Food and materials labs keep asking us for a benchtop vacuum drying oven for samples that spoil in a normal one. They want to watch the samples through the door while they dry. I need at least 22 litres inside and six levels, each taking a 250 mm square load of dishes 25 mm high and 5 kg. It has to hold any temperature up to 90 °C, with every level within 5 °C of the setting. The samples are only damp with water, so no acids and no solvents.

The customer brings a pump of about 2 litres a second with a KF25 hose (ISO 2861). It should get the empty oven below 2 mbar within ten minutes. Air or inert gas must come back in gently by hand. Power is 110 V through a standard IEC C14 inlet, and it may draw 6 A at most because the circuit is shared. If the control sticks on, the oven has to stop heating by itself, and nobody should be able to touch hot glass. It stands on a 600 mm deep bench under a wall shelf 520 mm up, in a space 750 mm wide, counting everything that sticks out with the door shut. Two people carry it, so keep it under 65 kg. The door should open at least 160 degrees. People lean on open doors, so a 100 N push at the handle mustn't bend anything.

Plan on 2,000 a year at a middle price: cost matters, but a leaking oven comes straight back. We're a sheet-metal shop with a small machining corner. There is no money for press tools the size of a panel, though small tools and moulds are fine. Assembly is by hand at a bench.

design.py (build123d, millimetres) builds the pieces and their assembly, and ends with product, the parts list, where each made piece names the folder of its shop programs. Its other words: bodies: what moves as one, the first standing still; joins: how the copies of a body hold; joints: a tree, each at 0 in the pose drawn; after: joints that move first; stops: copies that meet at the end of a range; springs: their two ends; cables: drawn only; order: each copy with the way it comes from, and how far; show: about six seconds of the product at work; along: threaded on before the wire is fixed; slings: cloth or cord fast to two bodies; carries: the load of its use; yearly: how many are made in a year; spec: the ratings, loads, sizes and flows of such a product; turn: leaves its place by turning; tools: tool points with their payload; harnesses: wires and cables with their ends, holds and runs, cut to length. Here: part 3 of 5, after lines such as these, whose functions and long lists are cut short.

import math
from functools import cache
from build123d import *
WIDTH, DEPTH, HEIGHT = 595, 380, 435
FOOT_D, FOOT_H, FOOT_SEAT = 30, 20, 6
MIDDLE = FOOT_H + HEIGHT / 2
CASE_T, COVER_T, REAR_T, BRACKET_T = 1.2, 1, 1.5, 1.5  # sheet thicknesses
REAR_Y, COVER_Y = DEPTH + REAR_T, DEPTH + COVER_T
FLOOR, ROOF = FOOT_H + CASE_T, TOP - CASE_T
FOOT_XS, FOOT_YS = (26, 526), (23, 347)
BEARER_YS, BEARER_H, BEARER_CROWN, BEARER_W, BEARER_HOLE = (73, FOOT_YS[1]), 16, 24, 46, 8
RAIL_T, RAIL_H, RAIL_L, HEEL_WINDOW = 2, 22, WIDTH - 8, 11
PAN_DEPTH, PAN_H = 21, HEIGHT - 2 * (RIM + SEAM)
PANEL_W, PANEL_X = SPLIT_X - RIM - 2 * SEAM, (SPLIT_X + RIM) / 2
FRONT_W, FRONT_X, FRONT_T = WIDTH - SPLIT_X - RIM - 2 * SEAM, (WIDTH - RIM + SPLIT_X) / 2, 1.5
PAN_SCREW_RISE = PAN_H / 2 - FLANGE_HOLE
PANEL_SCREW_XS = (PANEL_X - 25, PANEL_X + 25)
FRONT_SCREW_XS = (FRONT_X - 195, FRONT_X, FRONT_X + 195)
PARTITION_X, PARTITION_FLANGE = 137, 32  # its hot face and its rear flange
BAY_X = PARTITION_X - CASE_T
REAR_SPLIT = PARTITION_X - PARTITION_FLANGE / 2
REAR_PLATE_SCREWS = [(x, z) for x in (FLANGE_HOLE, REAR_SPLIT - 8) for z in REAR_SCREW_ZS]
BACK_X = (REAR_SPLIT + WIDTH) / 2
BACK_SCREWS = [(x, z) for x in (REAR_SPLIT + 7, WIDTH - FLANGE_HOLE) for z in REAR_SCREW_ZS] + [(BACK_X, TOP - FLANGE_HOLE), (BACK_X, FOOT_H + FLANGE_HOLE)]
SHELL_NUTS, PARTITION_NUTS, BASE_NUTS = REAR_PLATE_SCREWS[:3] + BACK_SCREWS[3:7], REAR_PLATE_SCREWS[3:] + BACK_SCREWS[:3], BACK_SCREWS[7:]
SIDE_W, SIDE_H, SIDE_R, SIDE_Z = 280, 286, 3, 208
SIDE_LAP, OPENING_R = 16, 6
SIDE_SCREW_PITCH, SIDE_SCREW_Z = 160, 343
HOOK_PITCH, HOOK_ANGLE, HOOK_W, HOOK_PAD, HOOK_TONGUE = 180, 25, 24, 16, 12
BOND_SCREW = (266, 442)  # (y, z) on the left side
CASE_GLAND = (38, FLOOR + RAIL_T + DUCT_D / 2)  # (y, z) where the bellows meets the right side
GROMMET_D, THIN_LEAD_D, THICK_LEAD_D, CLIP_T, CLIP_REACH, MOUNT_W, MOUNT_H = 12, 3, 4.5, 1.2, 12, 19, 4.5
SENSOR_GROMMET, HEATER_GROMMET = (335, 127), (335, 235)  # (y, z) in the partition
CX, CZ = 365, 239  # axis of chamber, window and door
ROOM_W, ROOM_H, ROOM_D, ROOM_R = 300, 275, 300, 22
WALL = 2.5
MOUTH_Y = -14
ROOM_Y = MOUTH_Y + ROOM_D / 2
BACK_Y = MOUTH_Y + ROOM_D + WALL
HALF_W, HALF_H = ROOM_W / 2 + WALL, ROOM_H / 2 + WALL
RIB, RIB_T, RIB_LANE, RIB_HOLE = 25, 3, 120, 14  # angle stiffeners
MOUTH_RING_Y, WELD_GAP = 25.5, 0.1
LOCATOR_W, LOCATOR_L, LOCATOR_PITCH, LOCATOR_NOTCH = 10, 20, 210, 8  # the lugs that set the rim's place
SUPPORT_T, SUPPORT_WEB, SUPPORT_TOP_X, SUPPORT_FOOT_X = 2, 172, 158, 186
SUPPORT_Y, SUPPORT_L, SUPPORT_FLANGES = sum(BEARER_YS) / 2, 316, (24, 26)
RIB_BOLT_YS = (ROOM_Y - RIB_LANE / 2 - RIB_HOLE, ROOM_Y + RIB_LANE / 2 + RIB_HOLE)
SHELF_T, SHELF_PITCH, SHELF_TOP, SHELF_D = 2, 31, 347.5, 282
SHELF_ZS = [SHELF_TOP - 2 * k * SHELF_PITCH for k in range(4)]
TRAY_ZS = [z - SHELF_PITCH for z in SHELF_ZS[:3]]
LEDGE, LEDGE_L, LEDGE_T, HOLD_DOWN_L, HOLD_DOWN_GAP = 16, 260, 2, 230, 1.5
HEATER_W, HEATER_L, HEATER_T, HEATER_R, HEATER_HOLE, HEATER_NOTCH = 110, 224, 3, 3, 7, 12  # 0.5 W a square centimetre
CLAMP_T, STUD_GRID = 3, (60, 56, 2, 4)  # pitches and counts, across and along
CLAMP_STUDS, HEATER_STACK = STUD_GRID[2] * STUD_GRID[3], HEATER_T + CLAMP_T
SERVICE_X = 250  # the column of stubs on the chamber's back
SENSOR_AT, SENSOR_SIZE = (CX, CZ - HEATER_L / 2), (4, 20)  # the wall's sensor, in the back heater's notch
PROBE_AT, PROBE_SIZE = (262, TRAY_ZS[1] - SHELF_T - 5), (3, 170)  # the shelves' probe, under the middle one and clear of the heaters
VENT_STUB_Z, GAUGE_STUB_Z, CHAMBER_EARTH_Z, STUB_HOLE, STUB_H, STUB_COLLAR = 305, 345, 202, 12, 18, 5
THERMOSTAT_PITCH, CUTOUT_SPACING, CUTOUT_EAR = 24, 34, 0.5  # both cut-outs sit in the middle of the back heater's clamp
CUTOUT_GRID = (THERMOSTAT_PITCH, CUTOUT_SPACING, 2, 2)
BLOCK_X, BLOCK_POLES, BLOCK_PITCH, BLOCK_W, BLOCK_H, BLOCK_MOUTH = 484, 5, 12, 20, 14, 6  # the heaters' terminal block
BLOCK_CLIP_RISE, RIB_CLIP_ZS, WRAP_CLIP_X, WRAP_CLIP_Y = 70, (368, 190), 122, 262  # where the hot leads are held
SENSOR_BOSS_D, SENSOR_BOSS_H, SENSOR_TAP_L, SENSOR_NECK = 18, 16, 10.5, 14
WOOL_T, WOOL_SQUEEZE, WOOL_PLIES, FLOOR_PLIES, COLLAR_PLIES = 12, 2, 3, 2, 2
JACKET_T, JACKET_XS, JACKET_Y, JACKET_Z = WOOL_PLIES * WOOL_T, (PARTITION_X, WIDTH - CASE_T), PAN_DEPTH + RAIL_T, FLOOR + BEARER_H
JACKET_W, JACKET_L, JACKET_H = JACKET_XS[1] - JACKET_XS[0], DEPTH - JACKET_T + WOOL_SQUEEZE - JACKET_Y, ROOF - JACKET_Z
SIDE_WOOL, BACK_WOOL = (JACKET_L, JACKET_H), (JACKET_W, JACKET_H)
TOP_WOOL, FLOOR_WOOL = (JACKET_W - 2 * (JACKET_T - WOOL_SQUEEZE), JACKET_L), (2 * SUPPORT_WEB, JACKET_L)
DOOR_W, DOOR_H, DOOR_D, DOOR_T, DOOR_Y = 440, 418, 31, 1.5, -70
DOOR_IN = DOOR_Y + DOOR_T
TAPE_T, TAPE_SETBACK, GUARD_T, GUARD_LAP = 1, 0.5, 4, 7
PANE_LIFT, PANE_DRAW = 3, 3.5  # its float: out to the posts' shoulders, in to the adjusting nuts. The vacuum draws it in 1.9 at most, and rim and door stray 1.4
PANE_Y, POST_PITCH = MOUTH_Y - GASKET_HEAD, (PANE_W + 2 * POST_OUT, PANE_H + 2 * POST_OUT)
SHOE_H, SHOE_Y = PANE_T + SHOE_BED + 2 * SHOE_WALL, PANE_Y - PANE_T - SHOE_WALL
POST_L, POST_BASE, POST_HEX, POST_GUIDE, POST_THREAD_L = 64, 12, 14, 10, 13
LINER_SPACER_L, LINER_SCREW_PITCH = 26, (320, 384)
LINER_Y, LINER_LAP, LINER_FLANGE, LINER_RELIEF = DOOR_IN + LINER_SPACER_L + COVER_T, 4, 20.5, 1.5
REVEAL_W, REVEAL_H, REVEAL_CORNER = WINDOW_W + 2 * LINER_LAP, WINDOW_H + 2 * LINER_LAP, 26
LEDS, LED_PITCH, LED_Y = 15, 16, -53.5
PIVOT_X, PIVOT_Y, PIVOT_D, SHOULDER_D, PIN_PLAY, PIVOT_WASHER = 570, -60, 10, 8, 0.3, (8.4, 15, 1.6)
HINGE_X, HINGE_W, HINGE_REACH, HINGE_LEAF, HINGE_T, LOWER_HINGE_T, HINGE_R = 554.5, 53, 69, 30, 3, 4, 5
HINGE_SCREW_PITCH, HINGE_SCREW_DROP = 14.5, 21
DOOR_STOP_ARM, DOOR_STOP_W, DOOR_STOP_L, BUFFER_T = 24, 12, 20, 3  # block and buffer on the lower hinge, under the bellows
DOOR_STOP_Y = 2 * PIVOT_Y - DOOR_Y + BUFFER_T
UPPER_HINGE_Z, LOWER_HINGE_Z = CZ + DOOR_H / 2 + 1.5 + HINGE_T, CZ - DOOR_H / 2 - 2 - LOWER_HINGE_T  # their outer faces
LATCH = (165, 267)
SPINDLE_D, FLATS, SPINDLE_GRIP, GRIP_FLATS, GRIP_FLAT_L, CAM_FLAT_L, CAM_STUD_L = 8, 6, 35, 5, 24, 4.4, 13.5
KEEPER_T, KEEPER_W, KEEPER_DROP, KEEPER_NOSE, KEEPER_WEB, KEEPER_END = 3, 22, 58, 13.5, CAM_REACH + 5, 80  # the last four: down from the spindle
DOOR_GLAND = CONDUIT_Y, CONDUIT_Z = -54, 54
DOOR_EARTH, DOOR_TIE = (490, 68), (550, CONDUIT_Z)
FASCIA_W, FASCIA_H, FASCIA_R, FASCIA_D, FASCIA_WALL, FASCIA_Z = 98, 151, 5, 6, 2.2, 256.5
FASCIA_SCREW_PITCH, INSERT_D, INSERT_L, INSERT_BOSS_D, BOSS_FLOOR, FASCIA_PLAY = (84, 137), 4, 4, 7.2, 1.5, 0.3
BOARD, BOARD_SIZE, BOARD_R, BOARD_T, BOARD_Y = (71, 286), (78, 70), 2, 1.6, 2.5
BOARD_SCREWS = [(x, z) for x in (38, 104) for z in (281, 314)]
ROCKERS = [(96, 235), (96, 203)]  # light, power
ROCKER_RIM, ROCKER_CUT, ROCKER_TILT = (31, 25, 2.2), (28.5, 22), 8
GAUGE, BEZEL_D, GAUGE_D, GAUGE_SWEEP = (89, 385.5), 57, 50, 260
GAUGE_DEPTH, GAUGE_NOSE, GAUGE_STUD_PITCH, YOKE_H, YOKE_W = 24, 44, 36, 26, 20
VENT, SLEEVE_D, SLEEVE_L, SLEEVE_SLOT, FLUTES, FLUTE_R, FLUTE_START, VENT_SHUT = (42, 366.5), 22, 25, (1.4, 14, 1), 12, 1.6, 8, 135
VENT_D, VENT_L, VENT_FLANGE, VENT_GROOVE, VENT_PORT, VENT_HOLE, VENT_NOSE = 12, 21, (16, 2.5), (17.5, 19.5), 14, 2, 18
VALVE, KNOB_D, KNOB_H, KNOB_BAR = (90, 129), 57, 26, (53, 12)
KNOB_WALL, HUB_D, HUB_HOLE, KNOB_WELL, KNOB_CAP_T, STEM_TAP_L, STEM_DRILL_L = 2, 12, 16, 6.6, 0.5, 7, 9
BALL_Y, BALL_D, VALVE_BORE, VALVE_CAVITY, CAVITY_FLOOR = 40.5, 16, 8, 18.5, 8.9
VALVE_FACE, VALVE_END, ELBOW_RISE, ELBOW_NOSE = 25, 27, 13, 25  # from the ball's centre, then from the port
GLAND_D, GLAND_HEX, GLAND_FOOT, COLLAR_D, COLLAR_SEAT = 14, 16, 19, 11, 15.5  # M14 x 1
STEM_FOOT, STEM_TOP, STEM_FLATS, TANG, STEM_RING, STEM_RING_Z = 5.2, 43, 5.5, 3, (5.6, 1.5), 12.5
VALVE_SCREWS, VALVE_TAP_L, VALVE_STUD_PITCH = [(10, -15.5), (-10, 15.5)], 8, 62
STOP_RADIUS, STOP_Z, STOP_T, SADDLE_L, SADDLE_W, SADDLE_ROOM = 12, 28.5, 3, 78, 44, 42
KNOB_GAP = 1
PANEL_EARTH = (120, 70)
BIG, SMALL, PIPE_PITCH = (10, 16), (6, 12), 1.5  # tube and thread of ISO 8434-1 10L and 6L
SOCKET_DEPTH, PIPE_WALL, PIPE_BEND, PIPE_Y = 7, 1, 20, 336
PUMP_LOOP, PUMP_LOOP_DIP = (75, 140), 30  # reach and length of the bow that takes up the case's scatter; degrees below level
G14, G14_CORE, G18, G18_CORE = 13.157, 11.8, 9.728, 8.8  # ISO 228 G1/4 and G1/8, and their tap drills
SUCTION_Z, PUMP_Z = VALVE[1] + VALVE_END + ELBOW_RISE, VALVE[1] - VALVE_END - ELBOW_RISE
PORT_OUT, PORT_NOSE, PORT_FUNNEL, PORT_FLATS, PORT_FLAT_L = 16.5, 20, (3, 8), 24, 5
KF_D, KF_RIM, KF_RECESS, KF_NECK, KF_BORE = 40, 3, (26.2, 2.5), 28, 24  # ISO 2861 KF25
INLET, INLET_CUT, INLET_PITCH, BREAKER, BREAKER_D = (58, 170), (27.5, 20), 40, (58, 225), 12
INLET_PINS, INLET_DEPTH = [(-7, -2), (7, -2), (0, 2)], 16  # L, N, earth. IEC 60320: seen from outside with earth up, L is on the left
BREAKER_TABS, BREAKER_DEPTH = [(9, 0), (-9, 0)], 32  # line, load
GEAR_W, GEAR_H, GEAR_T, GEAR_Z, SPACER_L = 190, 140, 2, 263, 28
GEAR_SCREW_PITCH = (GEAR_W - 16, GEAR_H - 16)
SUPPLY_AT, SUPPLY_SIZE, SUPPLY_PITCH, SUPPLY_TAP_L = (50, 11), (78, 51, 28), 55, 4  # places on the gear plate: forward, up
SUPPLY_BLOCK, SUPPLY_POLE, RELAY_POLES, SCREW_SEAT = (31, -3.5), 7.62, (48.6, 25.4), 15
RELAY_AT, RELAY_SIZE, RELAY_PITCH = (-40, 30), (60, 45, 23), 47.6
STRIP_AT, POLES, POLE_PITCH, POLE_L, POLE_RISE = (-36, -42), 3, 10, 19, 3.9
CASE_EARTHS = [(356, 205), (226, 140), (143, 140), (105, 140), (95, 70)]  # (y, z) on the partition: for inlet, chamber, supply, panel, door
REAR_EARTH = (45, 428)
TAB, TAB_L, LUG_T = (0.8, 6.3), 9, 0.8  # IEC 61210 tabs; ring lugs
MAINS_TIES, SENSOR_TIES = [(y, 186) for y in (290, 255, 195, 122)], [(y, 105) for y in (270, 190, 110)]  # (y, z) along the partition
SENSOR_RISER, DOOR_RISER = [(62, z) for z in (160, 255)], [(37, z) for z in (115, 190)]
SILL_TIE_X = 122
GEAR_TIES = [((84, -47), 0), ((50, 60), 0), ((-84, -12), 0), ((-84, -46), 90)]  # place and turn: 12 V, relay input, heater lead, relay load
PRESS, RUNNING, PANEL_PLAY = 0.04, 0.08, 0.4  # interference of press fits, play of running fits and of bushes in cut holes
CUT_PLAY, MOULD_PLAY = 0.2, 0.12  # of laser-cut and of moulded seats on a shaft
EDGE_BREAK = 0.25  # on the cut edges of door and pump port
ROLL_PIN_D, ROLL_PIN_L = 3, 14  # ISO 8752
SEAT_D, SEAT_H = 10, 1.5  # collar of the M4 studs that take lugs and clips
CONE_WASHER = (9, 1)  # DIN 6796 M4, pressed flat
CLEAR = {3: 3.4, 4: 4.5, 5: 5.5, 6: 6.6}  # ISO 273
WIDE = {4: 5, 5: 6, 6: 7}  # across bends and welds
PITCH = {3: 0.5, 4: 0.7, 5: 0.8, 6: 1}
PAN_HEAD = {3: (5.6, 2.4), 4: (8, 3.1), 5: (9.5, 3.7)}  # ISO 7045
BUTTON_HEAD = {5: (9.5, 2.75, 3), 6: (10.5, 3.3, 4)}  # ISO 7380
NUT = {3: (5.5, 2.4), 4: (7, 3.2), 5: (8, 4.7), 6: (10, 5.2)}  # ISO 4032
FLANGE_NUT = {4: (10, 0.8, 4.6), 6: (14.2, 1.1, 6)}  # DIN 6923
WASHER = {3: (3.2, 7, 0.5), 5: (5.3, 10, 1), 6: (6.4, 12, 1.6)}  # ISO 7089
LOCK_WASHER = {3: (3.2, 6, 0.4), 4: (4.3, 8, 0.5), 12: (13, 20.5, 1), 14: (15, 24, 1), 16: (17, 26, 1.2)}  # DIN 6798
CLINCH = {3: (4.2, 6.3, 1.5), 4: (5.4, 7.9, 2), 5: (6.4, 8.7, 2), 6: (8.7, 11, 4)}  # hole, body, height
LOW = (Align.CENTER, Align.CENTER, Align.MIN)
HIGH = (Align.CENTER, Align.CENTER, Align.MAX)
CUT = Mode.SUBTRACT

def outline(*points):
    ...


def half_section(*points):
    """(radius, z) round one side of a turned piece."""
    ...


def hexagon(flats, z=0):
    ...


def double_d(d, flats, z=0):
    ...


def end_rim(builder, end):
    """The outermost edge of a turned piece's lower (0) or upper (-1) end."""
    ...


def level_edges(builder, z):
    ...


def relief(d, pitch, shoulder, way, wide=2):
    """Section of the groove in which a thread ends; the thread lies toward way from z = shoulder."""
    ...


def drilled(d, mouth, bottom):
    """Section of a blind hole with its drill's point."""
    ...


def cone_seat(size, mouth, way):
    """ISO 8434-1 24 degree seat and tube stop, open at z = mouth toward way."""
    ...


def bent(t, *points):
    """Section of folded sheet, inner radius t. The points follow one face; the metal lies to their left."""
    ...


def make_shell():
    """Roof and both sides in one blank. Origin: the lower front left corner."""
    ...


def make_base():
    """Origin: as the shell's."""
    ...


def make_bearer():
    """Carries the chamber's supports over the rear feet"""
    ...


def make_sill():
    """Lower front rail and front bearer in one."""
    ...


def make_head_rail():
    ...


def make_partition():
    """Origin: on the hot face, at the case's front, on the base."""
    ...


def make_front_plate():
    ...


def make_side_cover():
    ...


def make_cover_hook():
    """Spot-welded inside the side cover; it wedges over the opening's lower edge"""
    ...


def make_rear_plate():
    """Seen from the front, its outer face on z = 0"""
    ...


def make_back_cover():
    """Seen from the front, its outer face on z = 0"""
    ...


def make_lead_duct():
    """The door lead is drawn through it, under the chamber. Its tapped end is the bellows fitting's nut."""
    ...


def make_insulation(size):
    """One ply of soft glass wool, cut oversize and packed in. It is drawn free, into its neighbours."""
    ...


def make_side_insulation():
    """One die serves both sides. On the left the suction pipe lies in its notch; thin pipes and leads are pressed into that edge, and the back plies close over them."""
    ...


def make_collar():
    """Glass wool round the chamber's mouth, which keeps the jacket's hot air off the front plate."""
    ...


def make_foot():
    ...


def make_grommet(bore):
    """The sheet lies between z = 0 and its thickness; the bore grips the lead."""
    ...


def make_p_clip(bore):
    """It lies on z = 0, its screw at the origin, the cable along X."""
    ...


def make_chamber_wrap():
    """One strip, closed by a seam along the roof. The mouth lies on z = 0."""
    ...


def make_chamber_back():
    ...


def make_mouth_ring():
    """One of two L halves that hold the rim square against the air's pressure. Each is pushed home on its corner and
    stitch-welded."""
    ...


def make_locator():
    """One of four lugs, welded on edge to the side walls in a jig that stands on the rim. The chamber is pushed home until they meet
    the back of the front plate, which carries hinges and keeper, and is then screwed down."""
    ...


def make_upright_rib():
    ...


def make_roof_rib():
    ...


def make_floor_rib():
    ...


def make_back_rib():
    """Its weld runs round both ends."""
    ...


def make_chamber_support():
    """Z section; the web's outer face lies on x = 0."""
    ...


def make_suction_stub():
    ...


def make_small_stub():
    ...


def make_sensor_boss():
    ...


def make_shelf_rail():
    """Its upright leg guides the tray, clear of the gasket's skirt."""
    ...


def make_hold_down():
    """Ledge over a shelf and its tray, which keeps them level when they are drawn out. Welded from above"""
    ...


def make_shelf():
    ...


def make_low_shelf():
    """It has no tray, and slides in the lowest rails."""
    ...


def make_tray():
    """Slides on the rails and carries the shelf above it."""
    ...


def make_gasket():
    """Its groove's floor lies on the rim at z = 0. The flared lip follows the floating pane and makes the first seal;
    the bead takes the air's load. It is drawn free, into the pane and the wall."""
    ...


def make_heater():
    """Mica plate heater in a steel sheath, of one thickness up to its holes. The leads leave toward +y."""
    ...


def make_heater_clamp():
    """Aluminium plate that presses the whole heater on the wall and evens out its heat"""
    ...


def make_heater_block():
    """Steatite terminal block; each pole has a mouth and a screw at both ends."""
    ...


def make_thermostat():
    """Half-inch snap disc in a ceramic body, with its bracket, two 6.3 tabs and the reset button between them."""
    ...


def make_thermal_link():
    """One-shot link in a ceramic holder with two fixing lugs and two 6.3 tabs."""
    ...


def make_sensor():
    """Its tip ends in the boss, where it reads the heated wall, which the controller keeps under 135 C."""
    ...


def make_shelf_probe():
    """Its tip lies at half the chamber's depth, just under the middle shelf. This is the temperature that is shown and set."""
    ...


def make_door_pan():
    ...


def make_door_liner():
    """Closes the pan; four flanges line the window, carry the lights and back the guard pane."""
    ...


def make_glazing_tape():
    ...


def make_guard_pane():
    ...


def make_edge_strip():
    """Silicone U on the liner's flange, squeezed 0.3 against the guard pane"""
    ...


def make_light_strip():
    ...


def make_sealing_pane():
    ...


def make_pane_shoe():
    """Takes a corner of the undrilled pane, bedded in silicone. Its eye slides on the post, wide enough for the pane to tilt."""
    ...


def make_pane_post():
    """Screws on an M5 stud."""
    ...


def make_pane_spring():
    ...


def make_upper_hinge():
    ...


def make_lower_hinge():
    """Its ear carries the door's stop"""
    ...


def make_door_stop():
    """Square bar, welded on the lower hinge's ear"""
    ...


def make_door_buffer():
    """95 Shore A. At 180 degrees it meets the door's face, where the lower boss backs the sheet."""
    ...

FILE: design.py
def stem_blank():
    r, root, half = (SPINDLE_D - RUNNING) / 2, STEM_RING[0] / 2, 1
    with BuildPart() as stem:
        with Locations((0, 0, STEM_FOOT)):
            Cylinder(r, STEM_TOP - STEM_FOOT, align=LOW)
        chamfer([end_rim(stem, 0), end_rim(stem, -1)], 0.5)
        with Locations((0, 0, COLLAR_SEAT)):
            Cylinder(COLLAR_D / 2, GLAND_FOOT - COLLAR_SEAT - 0.2, align=LOW)
        revolve(half_section((r, STEM_RING_Z - half), (root, STEM_RING_Z - half), (root, STEM_RING_Z + half), (r, STEM_RING_Z + half)), Axis.Z, mode=CUT)
        revolve(drilled(2.5, STEM_TOP, STEM_TOP - STEM_DRILL_L), Axis.Z, mode=CUT)
        with Locations((0, 0, STEM_TOP)):
            Cylinder(1.5, STEM_TAP_L, align=HIGH, mode=CUT)  # M3
    return stem.part


def make_valve_stem():
    with BuildPart() as stem:
        add(stem_blank())
        with Locations((0, 0, STOP_Z)), GridLocations(0, STEM_FLATS + SPINDLE_D, 1, 2):
            Box(SPINDLE_D, SPINDLE_D, STEM_TOP, align=LOW, mode=CUT)  # flats for stop plate and knob
        with GridLocations(TANG + SPINDLE_D, 0, 2, 1):
            Box(SPINDLE_D, SPINDLE_D, STEM_FOOT + TANG, align=LOW, mode=CUT)  # leaves the tang
    return stem.part


def make_valve_gland():
    """Keeps the stem's collar in and is its outer bearing."""
    with BuildPart() as gland:
        extrude(hexagon(GLAND_HEX, VALVE_FACE), STOP_Z - VALVE_FACE - 0.5)
        with Locations((0, 0, VALVE_FACE)):
            Cylinder(GLAND_D / 2, VALVE_FACE - GLAND_FOOT, align=HIGH)
        chamfer(end_rim(gland, 0), 0.6)
        revolve(relief(GLAND_D, 1, VALVE_FACE, -1, 1.5), Axis.Z, mode=CUT)
        Hole(SPINDLE_D / 2, STOP_Z)
    return gland.part


def make_stop_plate():
    with BuildPart() as plate:
        with BuildSketch():
            Circle(STOP_RADIUS + 2)
            with Locations((-ROLL_PIN_D / 2, -ROLL_PIN_D / 2)):
                Rectangle(2 * STOP_RADIUS, 2 * STOP_RADIUS, align=Align.MIN, mode=CUT)
            Circle(STOP_RADIUS - 2)
            add(double_d(SPINDLE_D + CUT_PLAY, STEM_FLATS + CUT_PLAY), mode=CUT)
        extrude(amount=STOP_T)
    return plate.part


def make_valve_bracket():
    """Top hat; its feet stand on the panel's back at z = 0."""
    crown, half, web = BALL_Y - VALVE_FACE - CASE_T - BRACKET_T, SADDLE_L / 2, SADDLE_ROOM / 2
    with BuildPart() as bracket:
        extrude(Plane.XZ * bent(BRACKET_T, (-half, 0), (-web, 0), (-web, crown), (web, crown), (web, 0), (half, 0)), SADDLE_W / 2, both=True)
        Hole(STOP_RADIUS + 2)
        with Locations(*[(-x, y) for x, y in VALVE_SCREWS]):
            Hole(CLEAR[4] / 2)
        with GridLocations(VALVE_STUD_PITCH, 0, 2, 1):
            Hole(WIDE[5] / 2)
    return bracket.part


# ---- Pipes
def make_elbow():
    """G1/4 male toward -y, 10L compression end toward -z; origin where the bores meet."""
    with BuildPart() as elbow:
        with Locations((0, -ELBOW_RISE)):
            Box(17, ELBOW_RISE + 8.5, 17, align=(Align.CENTER, Align.MIN, Align.CENTER))
        fillet(elbow.edges().filter_by(Axis.Y), 2)
        Cylinder(G14 / 2, ELBOW_RISE + 10, rotation=(90, 0, 0), align=LOW)
        Cylinder(BIG[1] / 2, ELBOW_NOSE, align=HIGH)
        with Locations((0, 5, 0)):
            Cylinder(VALVE_BORE / 2 + 0.25, 40, rotation=(90, 0, 0), align=LOW, mode=CUT)
        Cylinder(VALVE_BORE / 2, ELBOW_NOSE, align=HIGH, mode=CUT)
        revolve(cone_seat(BIG, -ELBOW_NOSE, -1), Axis.Z, mode=CUT)
    return elbow.part


def make_olive(size):
    """z = 0 is the seat's mouth."""
    r = size[0] / 2
    with BuildPart() as olive:
        revolve(half_section((r, -3.9), (r + 0.325, -3.9), (r + 1.15, 0), (r + 1.15, 3), (r, 3)), Axis.Z)
    return olive.part


def make_pipe_nut(size):
    with BuildPart() as nut:
        extrude(hexagon(19 if size == BIG else 14, -8), 14.5)
        with Locations((0, 0, 3)):
            Cylinder(size[1] / 2, 11, align=HIGH, mode=CUT)
        Hole(size[0] / 2 + 0.1)
    return nut.part


def pipe_corners(stub_z, end, end_y):
    """From a stub on the chamber's back, round the insulation, forward to a seat whose mouth is at end, end_y. Origin: the first corner."""
    span = math.dist((SERVICE_X, stub_z), end)
    return [(0, BACK_Y + STUB_H - SOCKET_DEPTH - PIPE_Y), (0, 0), (span, 0), (span, end_y - SOCKET_DEPTH - PIPE_Y)]


SUCTION_RUN = pipe_corners(SUCTION_Z, (VALVE[0], SUCTION_Z), BALL_Y + ELBOW_NOSE)
GAUGE_RUN, VENT_RUN = pipe_corners(GAUGE_STUB_Z, GAUGE, GAUGE_NOSE), pipe_corners(VENT_STUB_Z, VENT, VENT_NOSE)
PUMP_SPAN = REAR_Y - PORT_NOSE - BALL_Y - ELBOW_NOSE + 2 * SOCKET_DEPTH  # from tube stop to tube stop
LOOP_START, LOOP_END = (PUMP_SPAN - PUMP_LOOP[1]) / 2, (PUMP_SPAN + PUMP_LOOP[1]) / 2
PUMP_RUN = [(0, 0), (0, LOOP_START), (PUMP_LOOP[0], LOOP_START), (PUMP_LOOP[0], LOOP_END), (0, LOOP_END), (0, PUMP_SPAN)]


def u_pipe(size, corners):
    with BuildPart() as pipe:
        with BuildLine() as path:
            FilletPolyline(*corners, radius=PIPE_BEND)
        with BuildSketch(Plane.XZ.offset(-corners[0][1])):
            Circle(size[0] / 2)
            Circle(size[0] / 2 - PIPE_WALL, mode=CUT)
        sweep(path=path.line)
    return pipe.part


def make_suction_pipe():
    return u_pipe(BIG, SUCTION_RUN)


def make_gauge_pipe():
    return u_pipe(SMALL, GAUGE_RUN)


def make_vent_pipe():
    return u_pipe(SMALL, VENT_RUN)


def make_pump_pipe():
    return u_pipe(BIG, PUMP_RUN)


def make_pump_port():
    """KF25 flange to ISO 2861, its back at 15 degrees, on a 10L bulkhead"""
    rim = PORT_OUT - KF_RIM
    neck = rim - (KF_D - KF_NECK) / 2 * math.tan(math.radians(15))
    with BuildPart() as port:
        revolve(half_section((0, 0), (KF_NECK / 2, 0), (KF_NECK / 2, neck), (KF_D / 2, rim), (KF_D / 2, PORT_OUT), (0, PORT_OUT)), Axis.Z)
        Cylinder(BIG[1] / 2, PORT_NOSE, align=HIGH)
        chamfer(end_rim(port, 0), 1)
        with GridLocations(0, PORT_FLATS + KF_NECK, 1, 2):
            Box(KF_NECK, KF_NECK, PORT_FLAT_L, align=LOW, mode=CUT)  # spanner flats
        with Locations((0, 0, PORT_OUT)):
            CounterBoreHole(VALVE_BORE / 2, KF_RECESS[0] / 2, KF_RECESS[1])
        revolve(half_section((0, PORT_OUT), (KF_BORE / 2, PORT_OUT), (KF_BORE / 2, PORT_FUNNEL[1]), (VALVE_BORE / 2, PORT_FUNNEL[0]), (0, PORT_FUNNEL[0])), Axis.Z, mode=CUT)
        revolve(cone_seat(BIG, -PORT_NOSE, -1), Axis.Z, mode=CUT)
        chamfer([*level_edges(port, PORT_OUT), *level_edges(port, rim).filter_by(GeomType.CIRCLE), level_edges(port, PORT_OUT - KF_RECESS[1]).sort_by(SortBy.LENGTH)[0]], EDGE_BREAK)
    return port.part


# ---- Electrics
def make_gear_plate():
    """Carries supply, relay and terminals, and is the relay's heat sink. Its working face lies on z = 0."""
    with BuildPart() as plate:
        with BuildSketch():
            RectangleRounded(GEAR_W, GEAR_H, 4)
            with GridLocations(*GEAR_SCREW_PITCH, 2, 2):
                Circle(WIDE[4] / 2, mode=CUT)
            with Locations(SUPPLY_AT), GridLocations(0, SUPPLY_PITCH, 1, 2):
                Circle(CLEAR[3] / 2, mode=CUT)
            with Locations(RELAY_AT), GridLocations(RELAY_PITCH, 0, 2, 1):
                Circle(CLINCH[4][0] / 2, mode=CUT)
            with Locations(STRIP_AT), GridLocations((POLES - 2) * POLE_PITCH, 0, 2, 1):
                Circle(CLINCH[3][0] / 2, mode=CUT)
        extrude(amount=-GEAR_T)
    return plate.part


def make_supply():
    """Five screw terminals at +x: L, N, earth, minus, plus."""
    length, wide, high = SUPPLY_SIZE
    with BuildPart() as supply:
        with Locations((-7, 0)):
            Box(length - 14, wide, high, align=LOW)
            with Locations((0, 0, high)), GridLocations(8, 8, 6, 4):
                Cylinder(2.5, 2, mode=CUT)
        Box(length, wide, 1.5, align=LOW)
        with Locations(SUPPLY_BLOCK):
            Box(12, 5 * SUPPLY_POLE + 1, SCREW_SEAT, align=LOW)
            with GridLocations(0, SUPPLY_POLE, 1, 6):
                Box(12, 1, high - 5, align=LOW)
            with GridLocations(0, SUPPLY_POLE, 1, 5):
                Cylinder(2.7, SCREW_SEAT + 2.5, align=LOW)
        with GridLocations(SUPPLY_PITCH, 0, 2, 1):
            Cylinder(1.5, SUPPLY_TAP_L, align=LOW, mode=CUT)
    return supply.part


def make_relay():
    """Load terminals at -x, control terminals at +x."""
    with BuildPart() as relay:
        Box(*RELAY_SIZE, align=LOW)
        fillet(relay.edges().filter_by(Axis.Z), 2)
        for s, screw in ((-1, 4), (1, 3)):
            with Locations((s * (RELAY_PITCH / 2 + 5), 0, 3)):
                Box(20, 10, 30, align=LOW, mode=CUT)
            with Locations((s * RELAY_POLES[0] / 2, 0, SCREW_SEAT)), GridLocations(0, RELAY_POLES[1], 1, 2):
                with Locations((s * 2.5, 0)):
                    Box(17, 11, 20, align=LOW, mode=CUT)
                Cylinder(screw, 0.7 * screw, align=LOW)
        with GridLocations(RELAY_PITCH, 0, 2, 1):
            Hole(CLEAR[4] / 2)
    return relay.part


def make_terminal_strip():
    with BuildPart() as strip:
        Box(POLES * POLE_PITCH - 3, 5.6, 2.5, align=LOW)
        with GridLocations(POLE_PITCH, 0, POLES, 1):
            Box(POLE_PITCH - 1, POLE_L, 7.4, align=LOW)
            with Locations((0, 0, POLE_RISE)):
                Cylinder(1.75, POLE_L, rotation=(90, 0, 0), mode=CUT)
            with Locations((0, -4.8, 7.4), (0, 4.8, 7.4)):
                Cylinder(3.45, 8.1, align=LOW)
                with Locations((0, 0, 6.5)):
                    Cylinder(2.65, 2, align=LOW, mode=CUT)
        with GridLocations((POLES - 2) * POLE_PITCH, 0, 2, 1):
            Hole(1.6)
    return strip.part


def make_inlet():
    """IEC 60320 C14."""
    with BuildPart() as inlet:
        with BuildSketch():
            RectangleRounded(31, 23, 2)
            SlotOverall(INLET_PITCH + 10, 12)
            with GridLocations(INLET_PITCH, 0, 2, 1):
                Circle(CLEAR[3] / 2, mode=CUT)
        extrude(amount=3)
        with BuildSketch():
            RectangleRounded(INLET_CUT[0] - 0.4, INLET_CUT[1] - 0.4, 2.3)
        extrude(amount=-INLET_DEPTH)
        extrude(Pos(0, 0, 3) * outline((-12.3, -8.3), (12.3, -8.3), (12.3, 3.3), (7.3, 8.3), (-7.3, 8.3), (-12.3, 3.3)), -16.5, mode=CUT)
        with Locations((0, 0, -INLET_DEPTH)), Locations(*INLET_PINS):
            Box(2, 4, 17.5, align=LOW)
            Box(*TAB, TAB_L, align=HIGH)
    return inlet.part


def make_breaker():
    """Push-to-reset thermal breaker; its shoulder lies on z = 0, inside the plate."""
    with BuildPart() as breaker:
        Box(29, 14.5, BREAKER_DEPTH, align=HIGH)
        Cylinder(BREAKER_D / 2, 9, align=LOW)
        Cylinder(3.5, 14, align=LOW)
        with Locations(*BREAKER_TABS):
            Box(*TAB, BREAKER_DEPTH + TAB_L, align=HIGH)
    return breaker.part


# ---- Standard parts
@cache
def ring(bore, outside, high):
    with BuildPart() as part:
        Cylinder(outside / 2, high, align=LOW)
        Hole(bore / 2)
    return part.part


def make_o_ring(bore, cord):
    with BuildPart() as seal:
        Torus((bore + cord) / 2, cord / 2)
    return seal.part


def screw_section(m, length, head, high):
    return half_section((0, -length), (0.39 * m, -length), (m / 2, 0.12 * m - length), (m / 2, 0), (head / 2, 0), (head / 2, 0.4 * high), (0.43 * head, 0.8 * high), (0.3 * head, high), (0, high))


@cache
def make_pan_screw(m, length):
    head, high = PAN_HEAD[m]
    with BuildPart() as screw:
        revolve(screw_section(m, length, head, high), Axis.Z)
        with Locations((0, 0, high)), PolarLocations(0, 2, angular_range=180):
            Box(0.55 * head, 0.22 * m, 0.6 * high, align=HIGH, mode=CUT)
    return screw.part


@cache
def make_button_screw(m, length):
    head, high, key = BUTTON_HEAD[m]
    with BuildPart() as screw:
        revolve(screw_section(m, length, head, high), Axis.Z)
        extrude(hexagon(key, high), -0.65 * high, mode=CUT)
    return screw.part


@cache
def make_hex_screw(m, length):
    with BuildPart() as screw:
        extrude(hexagon(NUT[m][0]), 0.7 * m)
        Cylinder(m / 2, length, align=HIGH)
        chamfer(end_rim(screw, 0), 0.6 * PITCH[m])
    return screw.part


def with_teeth(screw):
    """An M4 screw with its captive toothed washer, which locks it and cuts through the paint to earth the sheet."""
    _, outside, thick = LOCK_WASHER[4]
    with BuildPart() as part:
        with Locations((0, 0, thick)):
            add(screw)
        Cylinder(outside / 2, thick, align=LOW)
    return part.part


@cache
def make_hex(m, flats, high):
    """Plain nuts, panel nuts and spacers."""
    with BuildPart() as nut:
        extrude(hexagon(flats), high)
        Hole(m / 2)
    return nut.part


def make_nut(m):
    return make_hex(m, *NUT[m])


@cache
def make_lock_nut(m, high):
    with BuildPart() as nut:
        extrude(hexagon(NUT[m][0]), NUT[m][1])
        Cylinder(0.47 * NUT[m][0], high, align=LOW)
        Hole(m / 2)
    return nut.part


def make_flanged_lock_nut():
    """DIN 6926 M6."""
    with BuildPart() as nut:
        revolve(half_section((3, 0), (7.1, 0), (7.1, 1.1), (3, 2.6)), Axis.Z)
        add(make_lock_nut(6, 9.1))
    return nut.part


@cache
def make_flange_nut(m=4):
    across, edge, high = FLANGE_NUT[m]
    with BuildPart() as nut:
        revolve(half_section((0, 0), (across / 2, 0), (across / 2, edge), (0.75 * m, 2 * edge), (0, 2 * edge)), Axis.Z)
        extrude(hexagon(NUT[m][0]), high)
        Hole(m / 2)
    return nut.part


@cache
def make_washer_nut():
    """M4 nut that turns on its captive conical washer."""
    across, thick = CONE_WASHER
    with BuildPart() as nut:
        Cylinder(across / 2, thick, align=LOW)
        extrude(hexagon(NUT[4][0], thick), NUT[4][1])
        Hole(2)
    return nut.part


def make_dome_nut():
    with BuildPart() as nut:
        Cylinder(4.75, 12, align=LOW)
        fillet(nut.edges().group_by(Axis.Z)[-1], 4.5)
        extrude(hexagon(NUT[6][0]), 4.8)
        Cylinder(3, 7.2, align=LOW, mode=CUT)
    return nut.part


def make_knurled_nut():
    with BuildPart() as nut:
        revolve(half_section((2, 0), (4, 0), (4, 5.2), (8, 5.2), (8, 9.2), (2, 9.2)), Axis.Z)
    return nut.part


@cache
def make_clinch_nut(m):
    shank, body, high = CLINCH[m]
    with BuildPart() as nut:
        Cylinder(body / 2, high, align=LOW)
        Cylinder(shank / 2, 0.9, align=HIGH)
        Hole(m / 2)
    return nut.part


@cache
def make_weld_stud(m, length):
    with BuildPart() as stud:
        Cylinder(m / 2 + 0.75, 1, align=LOW)
        chamfer(stud.edges().group_by(Axis.Z)[-1], 0.25)
        Cylinder(m / 2 - 0.33 * PITCH[m], 2, align=LOW)
        with Locations((0, 0, 2)):
            Cylinder(m / 2, length - 2, align=LOW)
        chamfer(stud.edges().group_by(Axis.Z)[-1], 0.6 * PITCH[m])
    return stud.part


@cache
def make_collar_stud():
    """M4 x 12; a lug or a clip lies flat on its wide collar."""
    with BuildPart() as stud:
        add(make_weld_stud(4, 12))
        Cylinder(SEAT_D / 2, SEAT_H, align=LOW)
    return stud.part

def make_clinch_stud():
    """M3 x 8, its head flush with the sheet's far face at z = 0."""
    with BuildPart() as stud:
        Cylinder(1.5, 8, align=LOW)
        chamfer(end_rim(stud, -1), 0.36)
    return stud.part


def make_insert():
    with BuildPart() as insert:
        Cylinder(INSERT_D / 2, INSERT_L, align=HIGH)
        Hole(1.5)
    return insert.part


@cache
def make_spring_pin():
    with BuildPart() as pin:
        Cylinder(ROLL_PIN_D / 2, ROLL_PIN_L, align=HIGH)
        chamfer(pin.edges().filter_by(GeomType.CIRCLE), 0.6, 0.3)
        Hole(0.9)
        with Locations((0, -ROLL_PIN_D / 2)):
            Box(0.36, ROLL_PIN_D, ROLL_PIN_L, align=HIGH, mode=CUT)
    return pin.part


# ---- Places: each names the way that a piece's own z points
FRONT, BACK, LEFT, RIGHT, UP, DOWN = (0, -1, 0), (0, 1, 0), (-1, 0, 0), (1, 0, 0), (0, 0, 1), (0, 0, -1)
ACROSS = {FRONT: RIGHT, BACK: LEFT, LEFT: FRONT, RIGHT: BACK, UP: RIGHT, DOWN: RIGHT}
OVER = Rot(180, 0, 0)


def at(x, y, z, way=UP, across=None):
    return Plane((x, y, z), x_dir=across or ACROSS[way], z_dir=way).location


def front(spot, y=0):
    return at(spot[0], y, spot[1], FRONT)


def back(spot, y):
    return at(spot[0], y, spot[1], BACK)


def lift(places, z):
    return [place * Pos(0, 0, z) for place in places]


def turned_over(places, z):
    return [place * Pos(0, 0, z) * OVER for place in places]


def grid(place, dx, dy, nx, ny):
    return [place * spot for spot in GridLocations(dx, dy, nx, ny)]


def plies(*places, count=WOOL_PLIES):
    return [place * Pos(0, 0, k * WOOL_T) for place in places for k in range(count)]


def copies(piece, places):
    return [place * piece for place in places]


def pipe_place(stub_z, end):
    way = Vector(end[0] - SERVICE_X, 0, end[1] - stub_z).normalized()
    return Plane((SERVICE_X, PIPE_Y, stub_z), x_dir=way, z_dir=way.cross(Vector(BACK))).location


def rib_places(x, z, inward):
    """The two ribs of one wall, their flanges turned away from the heater."""
    return [at(x, ROOM_Y + s * RIB_LANE / 2, z, inward, tuple(Vector(0, s, 0).cross(Vector(inward)))) for s in (-1, 1)]


def clip_stud(x, y, z, way, along):
    """The stud of a P-clip that holds a lead over that point of a face."""
    return at(x, y, z, way, along) * Pos(0, CLIP_REACH)


AXIS = (CX, CZ)
FEET = [at(x, y, FOOT_H) for y in FOOT_YS for x in FOOT_XS]
PANEL_FIXINGS = [back((x, MIDDLE + s * PAN_SCREW_RISE), PAN_DEPTH) for x in PANEL_SCREW_XS for s in (-1, 1)]
FRONT_FIXINGS = [back((x, MIDDLE + s * PAN_SCREW_RISE), PAN_DEPTH) for x in FRONT_SCREW_XS for s in (-1, 1)]
SIDE_COVER = at(0, DEPTH / 2, SIDE_Z, LEFT)
SIDE_FIXINGS = grid(at(0, DEPTH / 2, SIDE_SCREW_Z, LEFT), SIDE_SCREW_PITCH, 0, 2, 1)
NUT_PLATES = [front((HINGE_X, UPPER_HINGE_Z - HINGE_SCREW_DROP)), front((HINGE_X, LOWER_HINGE_Z + HINGE_SCREW_DROP)), front((LATCH[0], LATCH[1] - KEEPER_DROP)) * Rot(0, 0, 90)]
HEATERS = [at(CX - HALF_W, ROOM_Y, CZ, LEFT), at(CX + HALF_W, ROOM_Y, CZ, RIGHT, FRONT), at(CX, ROOM_Y, CZ - HALF_H, DOWN, BACK), back(AXIS, BACK_Y)]
HEATER_WAYS = [LEFT, RIGHT, DOWN, BACK]
HEATER_STUDS = [spot for heater in HEATERS for spot in grid(heater, *STUD_GRID)]
BACK_CLAMP = back(AXIS, BACK_Y + HEATER_STACK)
FUSE, THERMOSTAT = grid(BACK_CLAMP, 0, CUTOUT_SPACING, 1, 2)
CUTOUT_FIXINGS = grid(BACK_CLAMP, *CUTOUT_GRID)
BLOCK = back((BLOCK_X, CZ), BACK_Y)
BLOCK_STUDS = grid(BLOCK, (BLOCK_POLES - 2) * BLOCK_PITCH, 0, 2, 1)
RIB_XS = [CX + s * (RIB_LANE + RIB) / 2 for s in (-1, 1)]
LARGE_CLIPS = [*[clip_stud(x, BACK_Y + RIB, RIB_CLIP_ZS[0], BACK, RIGHT) for x in RIB_XS], *[clip_stud(BLOCK_X, BACK_Y, CZ + s * BLOCK_CLIP_RISE, BACK, UP) for s in (1, -1)],
               clip_stud(CX + WRAP_CLIP_X, WRAP_CLIP_Y, CZ - HALF_H, DOWN, FRONT), clip_stud(CX - WRAP_CLIP_X, WRAP_CLIP_Y, CZ + HALF_H, UP, FRONT)]
SMALL_CLIPS = [clip_stud(x, BACK_Y + RIB, z, BACK, RIGHT) for x, z in zip(RIB_XS, (SENSOR_AT[1], RIB_CLIP_ZS[1]))] + [at(RIB_XS[0], BACK_Y + RIB, RIB_CLIP_ZS[1], BACK, UP)]
LOCATORS = [at(CX + s * (HALF_W + LOCATOR_W / 2), FRONT_T + LOCATOR_L / 2, CZ + (k * LOCATOR_PITCH - LEDGE_T) / 2) for s in (-1, 1) for k in (-1, 1)]
RIB_BOLTS = [at(CX + s * SUPPORT_TOP_X, y, CZ - HALF_H - RIB) for s in (-1, 1) for y in RIB_BOLT_YS]
SUPPORT_FEET = [at(CX + s * SUPPORT_FOOT_X, y, FLOOR + BEARER_H) for s in (-1, 1) for y in BEARER_YS]
SHELF_Y = MOUTH_Y + ROOM_D - SHELF_D / 2
WALLS = ((CX - ROOM_W / 2, RIGHT), (CX + ROOM_W / 2, LEFT))
SHELF_RAILS = [at(x, SHELF_Y, z - LEDGE_T, UP, way) for z in [tray - SHELF_T for tray in TRAY_ZS] + [SHELF_ZS[-1] - SHELF_PITCH] for x, way in WALLS]
HOLD_DOWNS = [at(x, SHELF_Y + (LEDGE_L - HOLD_DOWN_L) / 2, z + HOLD_DOWN_GAP, UP, way) * Pos(LEDGE / 2, 0) for z in SHELF_ZS for x, way in WALLS]
POSTS = grid(back(AXIS, 0), *POST_PITCH, 2, 2)
SHOES = [post * Rot(0, 0, turn) for post, turn in zip(lift(POSTS, SHOE_Y), (-45, -135, 45, 135))]
LINER_FIXINGS = grid(back(AXIS, DOOR_IN), *LINER_SCREW_PITCH, 2, 2)
UNDER_HINGE = at(PIVOT_X, PIVOT_Y, LOWER_HINGE_Z, DOWN)
DOOR_STOP = front((PIVOT_X + DOOR_STOP_ARM, LOWER_HINGE_Z + LOWER_HINGE_T + DOOR_STOP_W / 2), DOOR_STOP_Y)
DOOR_MOUNTS = [at(CX + k * 120, CONDUIT_Y, CZ - DOOR_H / 2 + DOOR_T, UP, LEFT) for k in (1, 0, -1)] + [back(DOOR_TIE, DOOR_IN)]
GLANDS = [at(CX + DOOR_W / 2, *DOOR_GLAND, RIGHT), at(WIDTH, *CASE_GLAND, RIGHT)]
BELLOWS = Plane(GLANDS[0].position, x_dir=RIGHT, z_dir=Vector(RIGHT).cross(GLANDS[1].position - GLANDS[0].position)).location
REVEAL, LIGHT_X = front(AXIS, LINER_Y - LINER_FLANGE), REVEAL_W / 2
FASCIA_FIXINGS = grid(back((PANEL_X, FASCIA_Z), 0), *FASCIA_SCREW_PITCH, 2, 2)
BOARD_FIXINGS = [back(spot, BOARD_Y) for spot in BOARD_SCREWS]
ROCKER_Y = -FASCIA_D - ROCKER_RIM[2] / 2
ROCKER_ON = Pos(0, 0, ROCKER_RIM[2] / 2) * Rot(0, -ROCKER_TILT, 0)
BALL, KNOB = front(VALVE, BALL_Y), front(VALVE, -KNOB_GAP)
VALVE_STUDS = grid(back(VALVE, CASE_T), VALVE_STUD_PITCH, 0, 2, 1)
PORT = (VALVE[0], PUMP_Z)
BIG_SEATS = [back((SERVICE_X, SUCTION_Z), BACK_Y + STUB_H), back((VALVE[0], SUCTION_Z), BALL_Y + ELBOW_NOSE), back(PORT, BALL_Y + ELBOW_NOSE), front(PORT, REAR_Y - PORT_NOSE)]
SMALL_SEATS = [back((SERVICE_X, GAUGE_STUB_Z), BACK_Y + STUB_H), back(GAUGE, GAUGE_NOSE), back((SERVICE_X, VENT_STUB_Z), BACK_Y + STUB_H), back(VENT, VENT_NOSE)]
INLET_FIXINGS = grid(back(INLET, REAR_Y), INLET_PITCH, 0, 2, 1)
GEAR_X = BAY_X - SPACER_L - GEAR_T
GEAR = at(GEAR_X, DEPTH / 2, GEAR_Z, LEFT)
GEAR_FIXINGS = grid(at(BAY_X, DEPTH / 2, GEAR_Z, LEFT), *GEAR_SCREW_PITCH, 2, 2)
SUPPLY = GEAR * Location(SUPPLY_AT, -90)
RELAY_FIXINGS = grid(GEAR * Pos(*RELAY_AT), RELAY_PITCH, 0, 2, 1)
STRIP_FIXINGS = grid(GEAR * Pos(*STRIP_AT), (POLES - 2) * POLE_PITCH, 0, 2, 1)
EARTH_STUDS = [at(BAY_X, y, z, LEFT) for y, z in CASE_EARTHS] + [back((SERVICE_X, CHAMBER_EARTH_Z), BACK_Y), back(PANEL_EARTH, CASE_T), back(DOOR_EARTH, DOOR_IN), front(REAR_EARTH, DEPTH)]
BOND, BOND_SEAT = at(CASE_T, *BOND_SCREW, RIGHT), LOCK_WASHER[3][2] + NUT[3][1]
SENSOR_BOSSES = [back(spot, BACK_Y) for spot in (SENSOR_AT, PROBE_AT)]
SENSOR, PROBE = lift(SENSOR_BOSSES, SENSOR_BOSS_H + 1)
SWITCHES = {copy: front(spot, -FASCIA_D) for copy, spot in zip(("Light switch-1", "Switch-1"), ROCKERS)}
BAY_MOUNTS = [at(BAY_X, y, z, LEFT) for y, z in MAINS_TIES + SENSOR_TIES] + [at(BAY_X, y, z, LEFT, UP) for y, z in SENSOR_RISER + DOOR_RISER]
TIE_MOUNTS = BAY_MOUNTS + [GEAR * Location(spot, turn) for spot, turn in GEAR_TIES] + DOOR_MOUNTS + [at(SILL_TIE_X, CASE_GLAND[0], FLOOR + RAIL_T, UP, LEFT)]

if __name__ == "__main__":
    assembly = Compound(children=[
        at(0, 0, FOOT_H) * make_shell(),  # Shell-1
        at(0, 0, FOOT_H) * make_base(),  # Base-1
        at(WIDTH / 2, BEARER_YS[1], FLOOR) * make_bearer(),  # Bearer-1
        at(WIDTH / 2, PAN_DEPTH, FLOOR) * make_sill(),  # Sill-1
        at(WIDTH / 2, PAN_DEPTH, ROOF) * make_head_rail(),  # Head rail-1
        at(PARTITION_X, 0, FLOOR) * make_partition(),  # Partition-1
        *copies(make_foot(), FEET),  # Foot
        *copies(make_pan_screw(5, 10), turned_over(FEET, -FOOT_SEAT)),  # Foot screw
        *copies(make_clinch_nut(5), lift(FEET, CASE_T)),  # Foot nut
        *copies(make_clinch_nut(4), [front(spot, DEPTH - CASE_T) for spot in SHELL_NUTS + PARTITION_NUTS + BASE_NUTS]),  # Rear nut
        front((FRONT_X, MIDDLE)) * make_front_plate(),  # Front plate-1
        *copies(make_clinch_nut(4), turned_over(FRONT_FIXINGS, -FRONT_T) + turned_over(PANEL_FIXINGS, -CASE_T)),  # Front nut
        *copies(with_teeth(make_hex_screw(4, 8)), lift(FRONT_FIXINGS + PANEL_FIXINGS, RAIL_T)),  # Front screw
        SIDE_COVER * make_side_cover(),  # Side cover-1
        *copies(make_cover_hook(), grid(at(0, DEPTH / 2, SIDE_Z - SIDE_H / 2 + SIDE_LAP + 2.6, RIGHT), HOOK_PITCH, 0, 2, 1)),  # Cover hook
        *copies(make_clinch_nut(4), turned_over(SIDE_FIXINGS, -CASE_T)),  # Side nut
        *copies(with_teeth(make_pan_screw(4, 8)), lift(SIDE_FIXINGS, COVER_T)),  # Side screw
        at(0, *BOND_SCREW, LEFT) * make_pan_screw(3, 12),  # Bond screw-1
        BOND * ring(*LOCK_WASHER[3]),  # Bond washer-1
        *copies(make_nut(3), [BOND * Pos(0, 0, z) for z in (LOCK_WASHER[3][2], BOND_SEAT + LUG_T)]),  # Bond nut
        front((REAR_SPLIT / 2, MIDDLE), REAR_Y) * make_rear_plate(),  # Rear plate-1
        front((BACK_X, MIDDLE), COVER_Y) * make_back_cover(),  # Back cover-1
        *copies(with_teeth(make_pan_screw(4, 8)), [back(spot, REAR_Y) for spot in REAR_PLATE_SCREWS] + [back(spot, COVER_Y) for spot in BACK_SCREWS]),  # Rear screw
        at(WIDTH - CASE_T, *CASE_GLAND, RIGHT) * make_lead_duct(),  # Lead duct-1
        *copies(make_side_insulation(), plies(*[at(x, JACKET_Y + JACKET_L / 2, ROOF - JACKET_H / 2, way) for x, way in zip(JACKET_XS, (RIGHT, LEFT))])),  # Side insulation
        *copies(make_insulation(TOP_WOOL), plies(at(sum(JACKET_XS) / 2, JACKET_Y + JACKET_L / 2, CZ + HALF_H + RIB))),  # Top insulation
        *copies(make_insulation(FLOOR_WOOL), plies(at(CX, JACKET_Y + JACKET_L / 2, JACKET_Z), count=FLOOR_PLIES)),  # Floor insulation
        *copies(make_insulation(BACK_WOOL), plies(front((sum(JACKET_XS) / 2, ROOF - JACKET_H / 2), DEPTH))),  # Back insulation
        *copies(make_collar(), plies(back(AXIS, FRONT_T), count=COLLAR_PLIES)),  # Collar
        at(BAY_X, *SENSOR_GROMMET, RIGHT) * make_grommet(4),  # Sensor grommet-1
        at(BAY_X, *HEATER_GROMMET, RIGHT) * make_grommet(4),  # Heater grommet-1

        front(AXIS, MOUTH_Y) * make_chamber_wrap(),  # Chamber wrap-1
        front(AXIS, BACK_Y) * make_chamber_back(),  # Chamber back-1
        *copies(make_mouth_ring(), [back(AXIS, MOUTH_RING_Y + k * WALL) * Rot(0, 0, 180 * k) for k in (0, 1)]),  # Mouth ring
        *copies(make_locator(), LOCATORS),  # Locator
        *copies(make_upright_rib(), rib_places(CX - HALF_W - RIB, CZ, RIGHT) + rib_places(CX + HALF_W + RIB, CZ, LEFT)),  # Upright rib
        *copies(make_back_rib(), [at(CX + s * RIB_LANE / 2, BACK_Y + RIB, CZ, FRONT, (0, 0, -s)) for s in (-1, 1)]),  # Back rib
        *copies(make_roof_rib(), rib_places(CX, CZ + HALF_H + RIB, DOWN)),  # Roof rib
        *copies(make_floor_rib(), rib_places(CX, CZ - HALF_H - RIB, UP)),  # Floor rib
        *copies(make_chamber_support(), [at(CX + s * SUPPORT_WEB, SUPPORT_Y, FLOOR + BEARER_H, UP, (s, 0, 0)) for s in (-1, 1)]),  # Chamber support
        *copies(make_button_screw(6, 12), turned_over(RIB_BOLTS, -SUPPORT_T)),  # Rib screw
        *copies(make_flange_nut(6), lift(RIB_BOLTS, RIB_T)),  # Rib nut
        *copies(make_clinch_nut(6), lift(SUPPORT_FEET, SUPPORT_T)),  # Support nut
        *copies(make_button_screw(6, 10), turned_over(SUPPORT_FEET, -RAIL_T)),  # Support screw
        back((SERVICE_X, SUCTION_Z), BACK_Y) * make_suction_stub(),  # Suction stub-1
        *copies(make_small_stub(), [back((SERVICE_X, z), BACK_Y) for z in (GAUGE_STUB_Z, VENT_STUB_Z)]),  # Small stub
        *copies(make_sensor_boss(), SENSOR_BOSSES),  # Sensor boss
        *copies(ring(10, 14, 1), lift(SENSOR_BOSSES, SENSOR_BOSS_H)),  # Sensor washer
        SENSOR * make_sensor(),  # Sensor-1
        PROBE * make_shelf_probe(),  # Shelf probe-1
        *copies(make_shelf_rail(), SHELF_RAILS),  # Shelf rail
        *copies(make_hold_down(), HOLD_DOWNS),  # Hold down
        *copies(make_shelf(), [at(CX, SHELF_Y, z) for z in SHELF_ZS[:-1]]),  # Shelf
        at(CX, SHELF_Y, SHELF_ZS[-1]) * make_low_shelf(),  # Low shelf-1
        *copies(make_tray(), [at(CX, SHELF_Y, z - SHELF_T) for z in TRAY_ZS]),  # Tray
        front(AXIS, MOUTH_Y) * make_gasket(),  # Gasket-1
        *copies(make_weld_stud(4, 12), HEATER_STUDS),  # Heater stud
        *copies(make_heater(), HEATERS),  # Heater
        *copies(make_heater_clamp(), lift(HEATERS, HEATER_T)),  # Heater clamp
        *copies(make_washer_nut(), lift(HEATER_STUDS, HEATER_STACK)),  # Heater nut
        *copies(make_clinch_stud(), lift(CUTOUT_FIXINGS, -CLAMP_T)),  # Cutout stud
        THERMOSTAT * make_thermostat(),  # Thermostat-1
        FUSE * make_thermal_link(),  # Thermal fuse-1
        *copies(ring(*WASHER[3]), lift(CUTOUT_FIXINGS, CUTOUT_EAR)),  # Cutout washer
        *copies(make_nut(3), lift(CUTOUT_FIXINGS, CUTOUT_EAR + WASHER[3][2])),  # Cutout nut
        *copies(make_weld_stud(3, 20), BLOCK_STUDS),  # Block stud
        BLOCK * make_heater_block(),  # Terminal block-1
        *copies(ring(*WASHER[3]), lift(BLOCK_STUDS, BLOCK_H)),  # Block washer
        *copies(make_nut(3), lift(BLOCK_STUDS, BLOCK_H + WASHER[3][2])),  # Block nut
        *copies(make_collar_stud(), LARGE_CLIPS + SMALL_CLIPS),  # Clip stud
        *copies(make_p_clip(THICK_LEAD_D), lift(LARGE_CLIPS, SEAT_H)),  # Large clip
        *copies(make_p_clip(THIN_LEAD_D), lift(SMALL_CLIPS, SEAT_H)),  # Small clip
        *copies(make_flange_nut(), lift(LARGE_CLIPS + SMALL_CLIPS, SEAT_H + 2 * CLIP_T)),  # Clip nut

        front(AXIS, DOOR_Y) * make_door_pan(),  # Door pan-1
        front(AXIS, LINER_Y) * make_door_liner(),  # Door liner-1
        *copies(make_weld_stud(4, 10), LINER_FIXINGS),  # Liner stud
        *copies(make_hex(4, 7, LINER_SPACER_L - 1), lift(LINER_FIXINGS, 1)),  # Liner spacer
        *copies(make_pan_screw(4, 8), lift(LINER_FIXINGS, LINER_SPACER_L + COVER_T)),  # Liner screw
        back(AXIS, DOOR_IN) * make_glazing_tape(),  # Glazing tape-1
        back(AXIS, DOOR_IN + TAPE_T) * make_guard_pane(),  # Guard pane-1
        *copies(make_edge_strip(), grid(REVEAL, REVEAL_W + COVER_T, 0, 2, 1) + grid(REVEAL * Rot(0, 0, 90), REVEAL_H + COVER_T, 0, 2, 1)),  # Edge strip
        *copies(make_light_strip(), [at(CX - LIGHT_X, LED_Y, CZ, RIGHT), at(CX + LIGHT_X, LED_Y, CZ, LEFT)]),  # Light strip
        front(AXIS, PANE_Y) * make_sealing_pane(),  # Sealing pane-1
        *copies(make_pane_shoe(), SHOES),  # Pane shoe
        *copies(make_weld_stud(5, 10), lift(POSTS, DOOR_IN)),  # Post stud
        *copies(make_pane_post(), lift(POSTS, DOOR_IN)),  # Pane post
        *copies(make_pane_spring(), lift(POSTS, DOOR_IN + POST_BASE)),  # Pane spring
        *copies(make_flanged_lock_nut(), lift(POSTS, SHOE_Y + SHOE_H + PANE_DRAW)),  # Pane nut
        at(HINGE_X, 0, UPPER_HINGE_Z) * make_upper_hinge(),  # Upper hinge-1
        at(HINGE_X, 0, LOWER_HINGE_Z) * make_lower_hinge(),  # Lower hinge-1
        DOOR_STOP * make_door_stop(),  # Door stop-1
        DOOR_STOP * make_door_buffer(),  # Door buffer-1
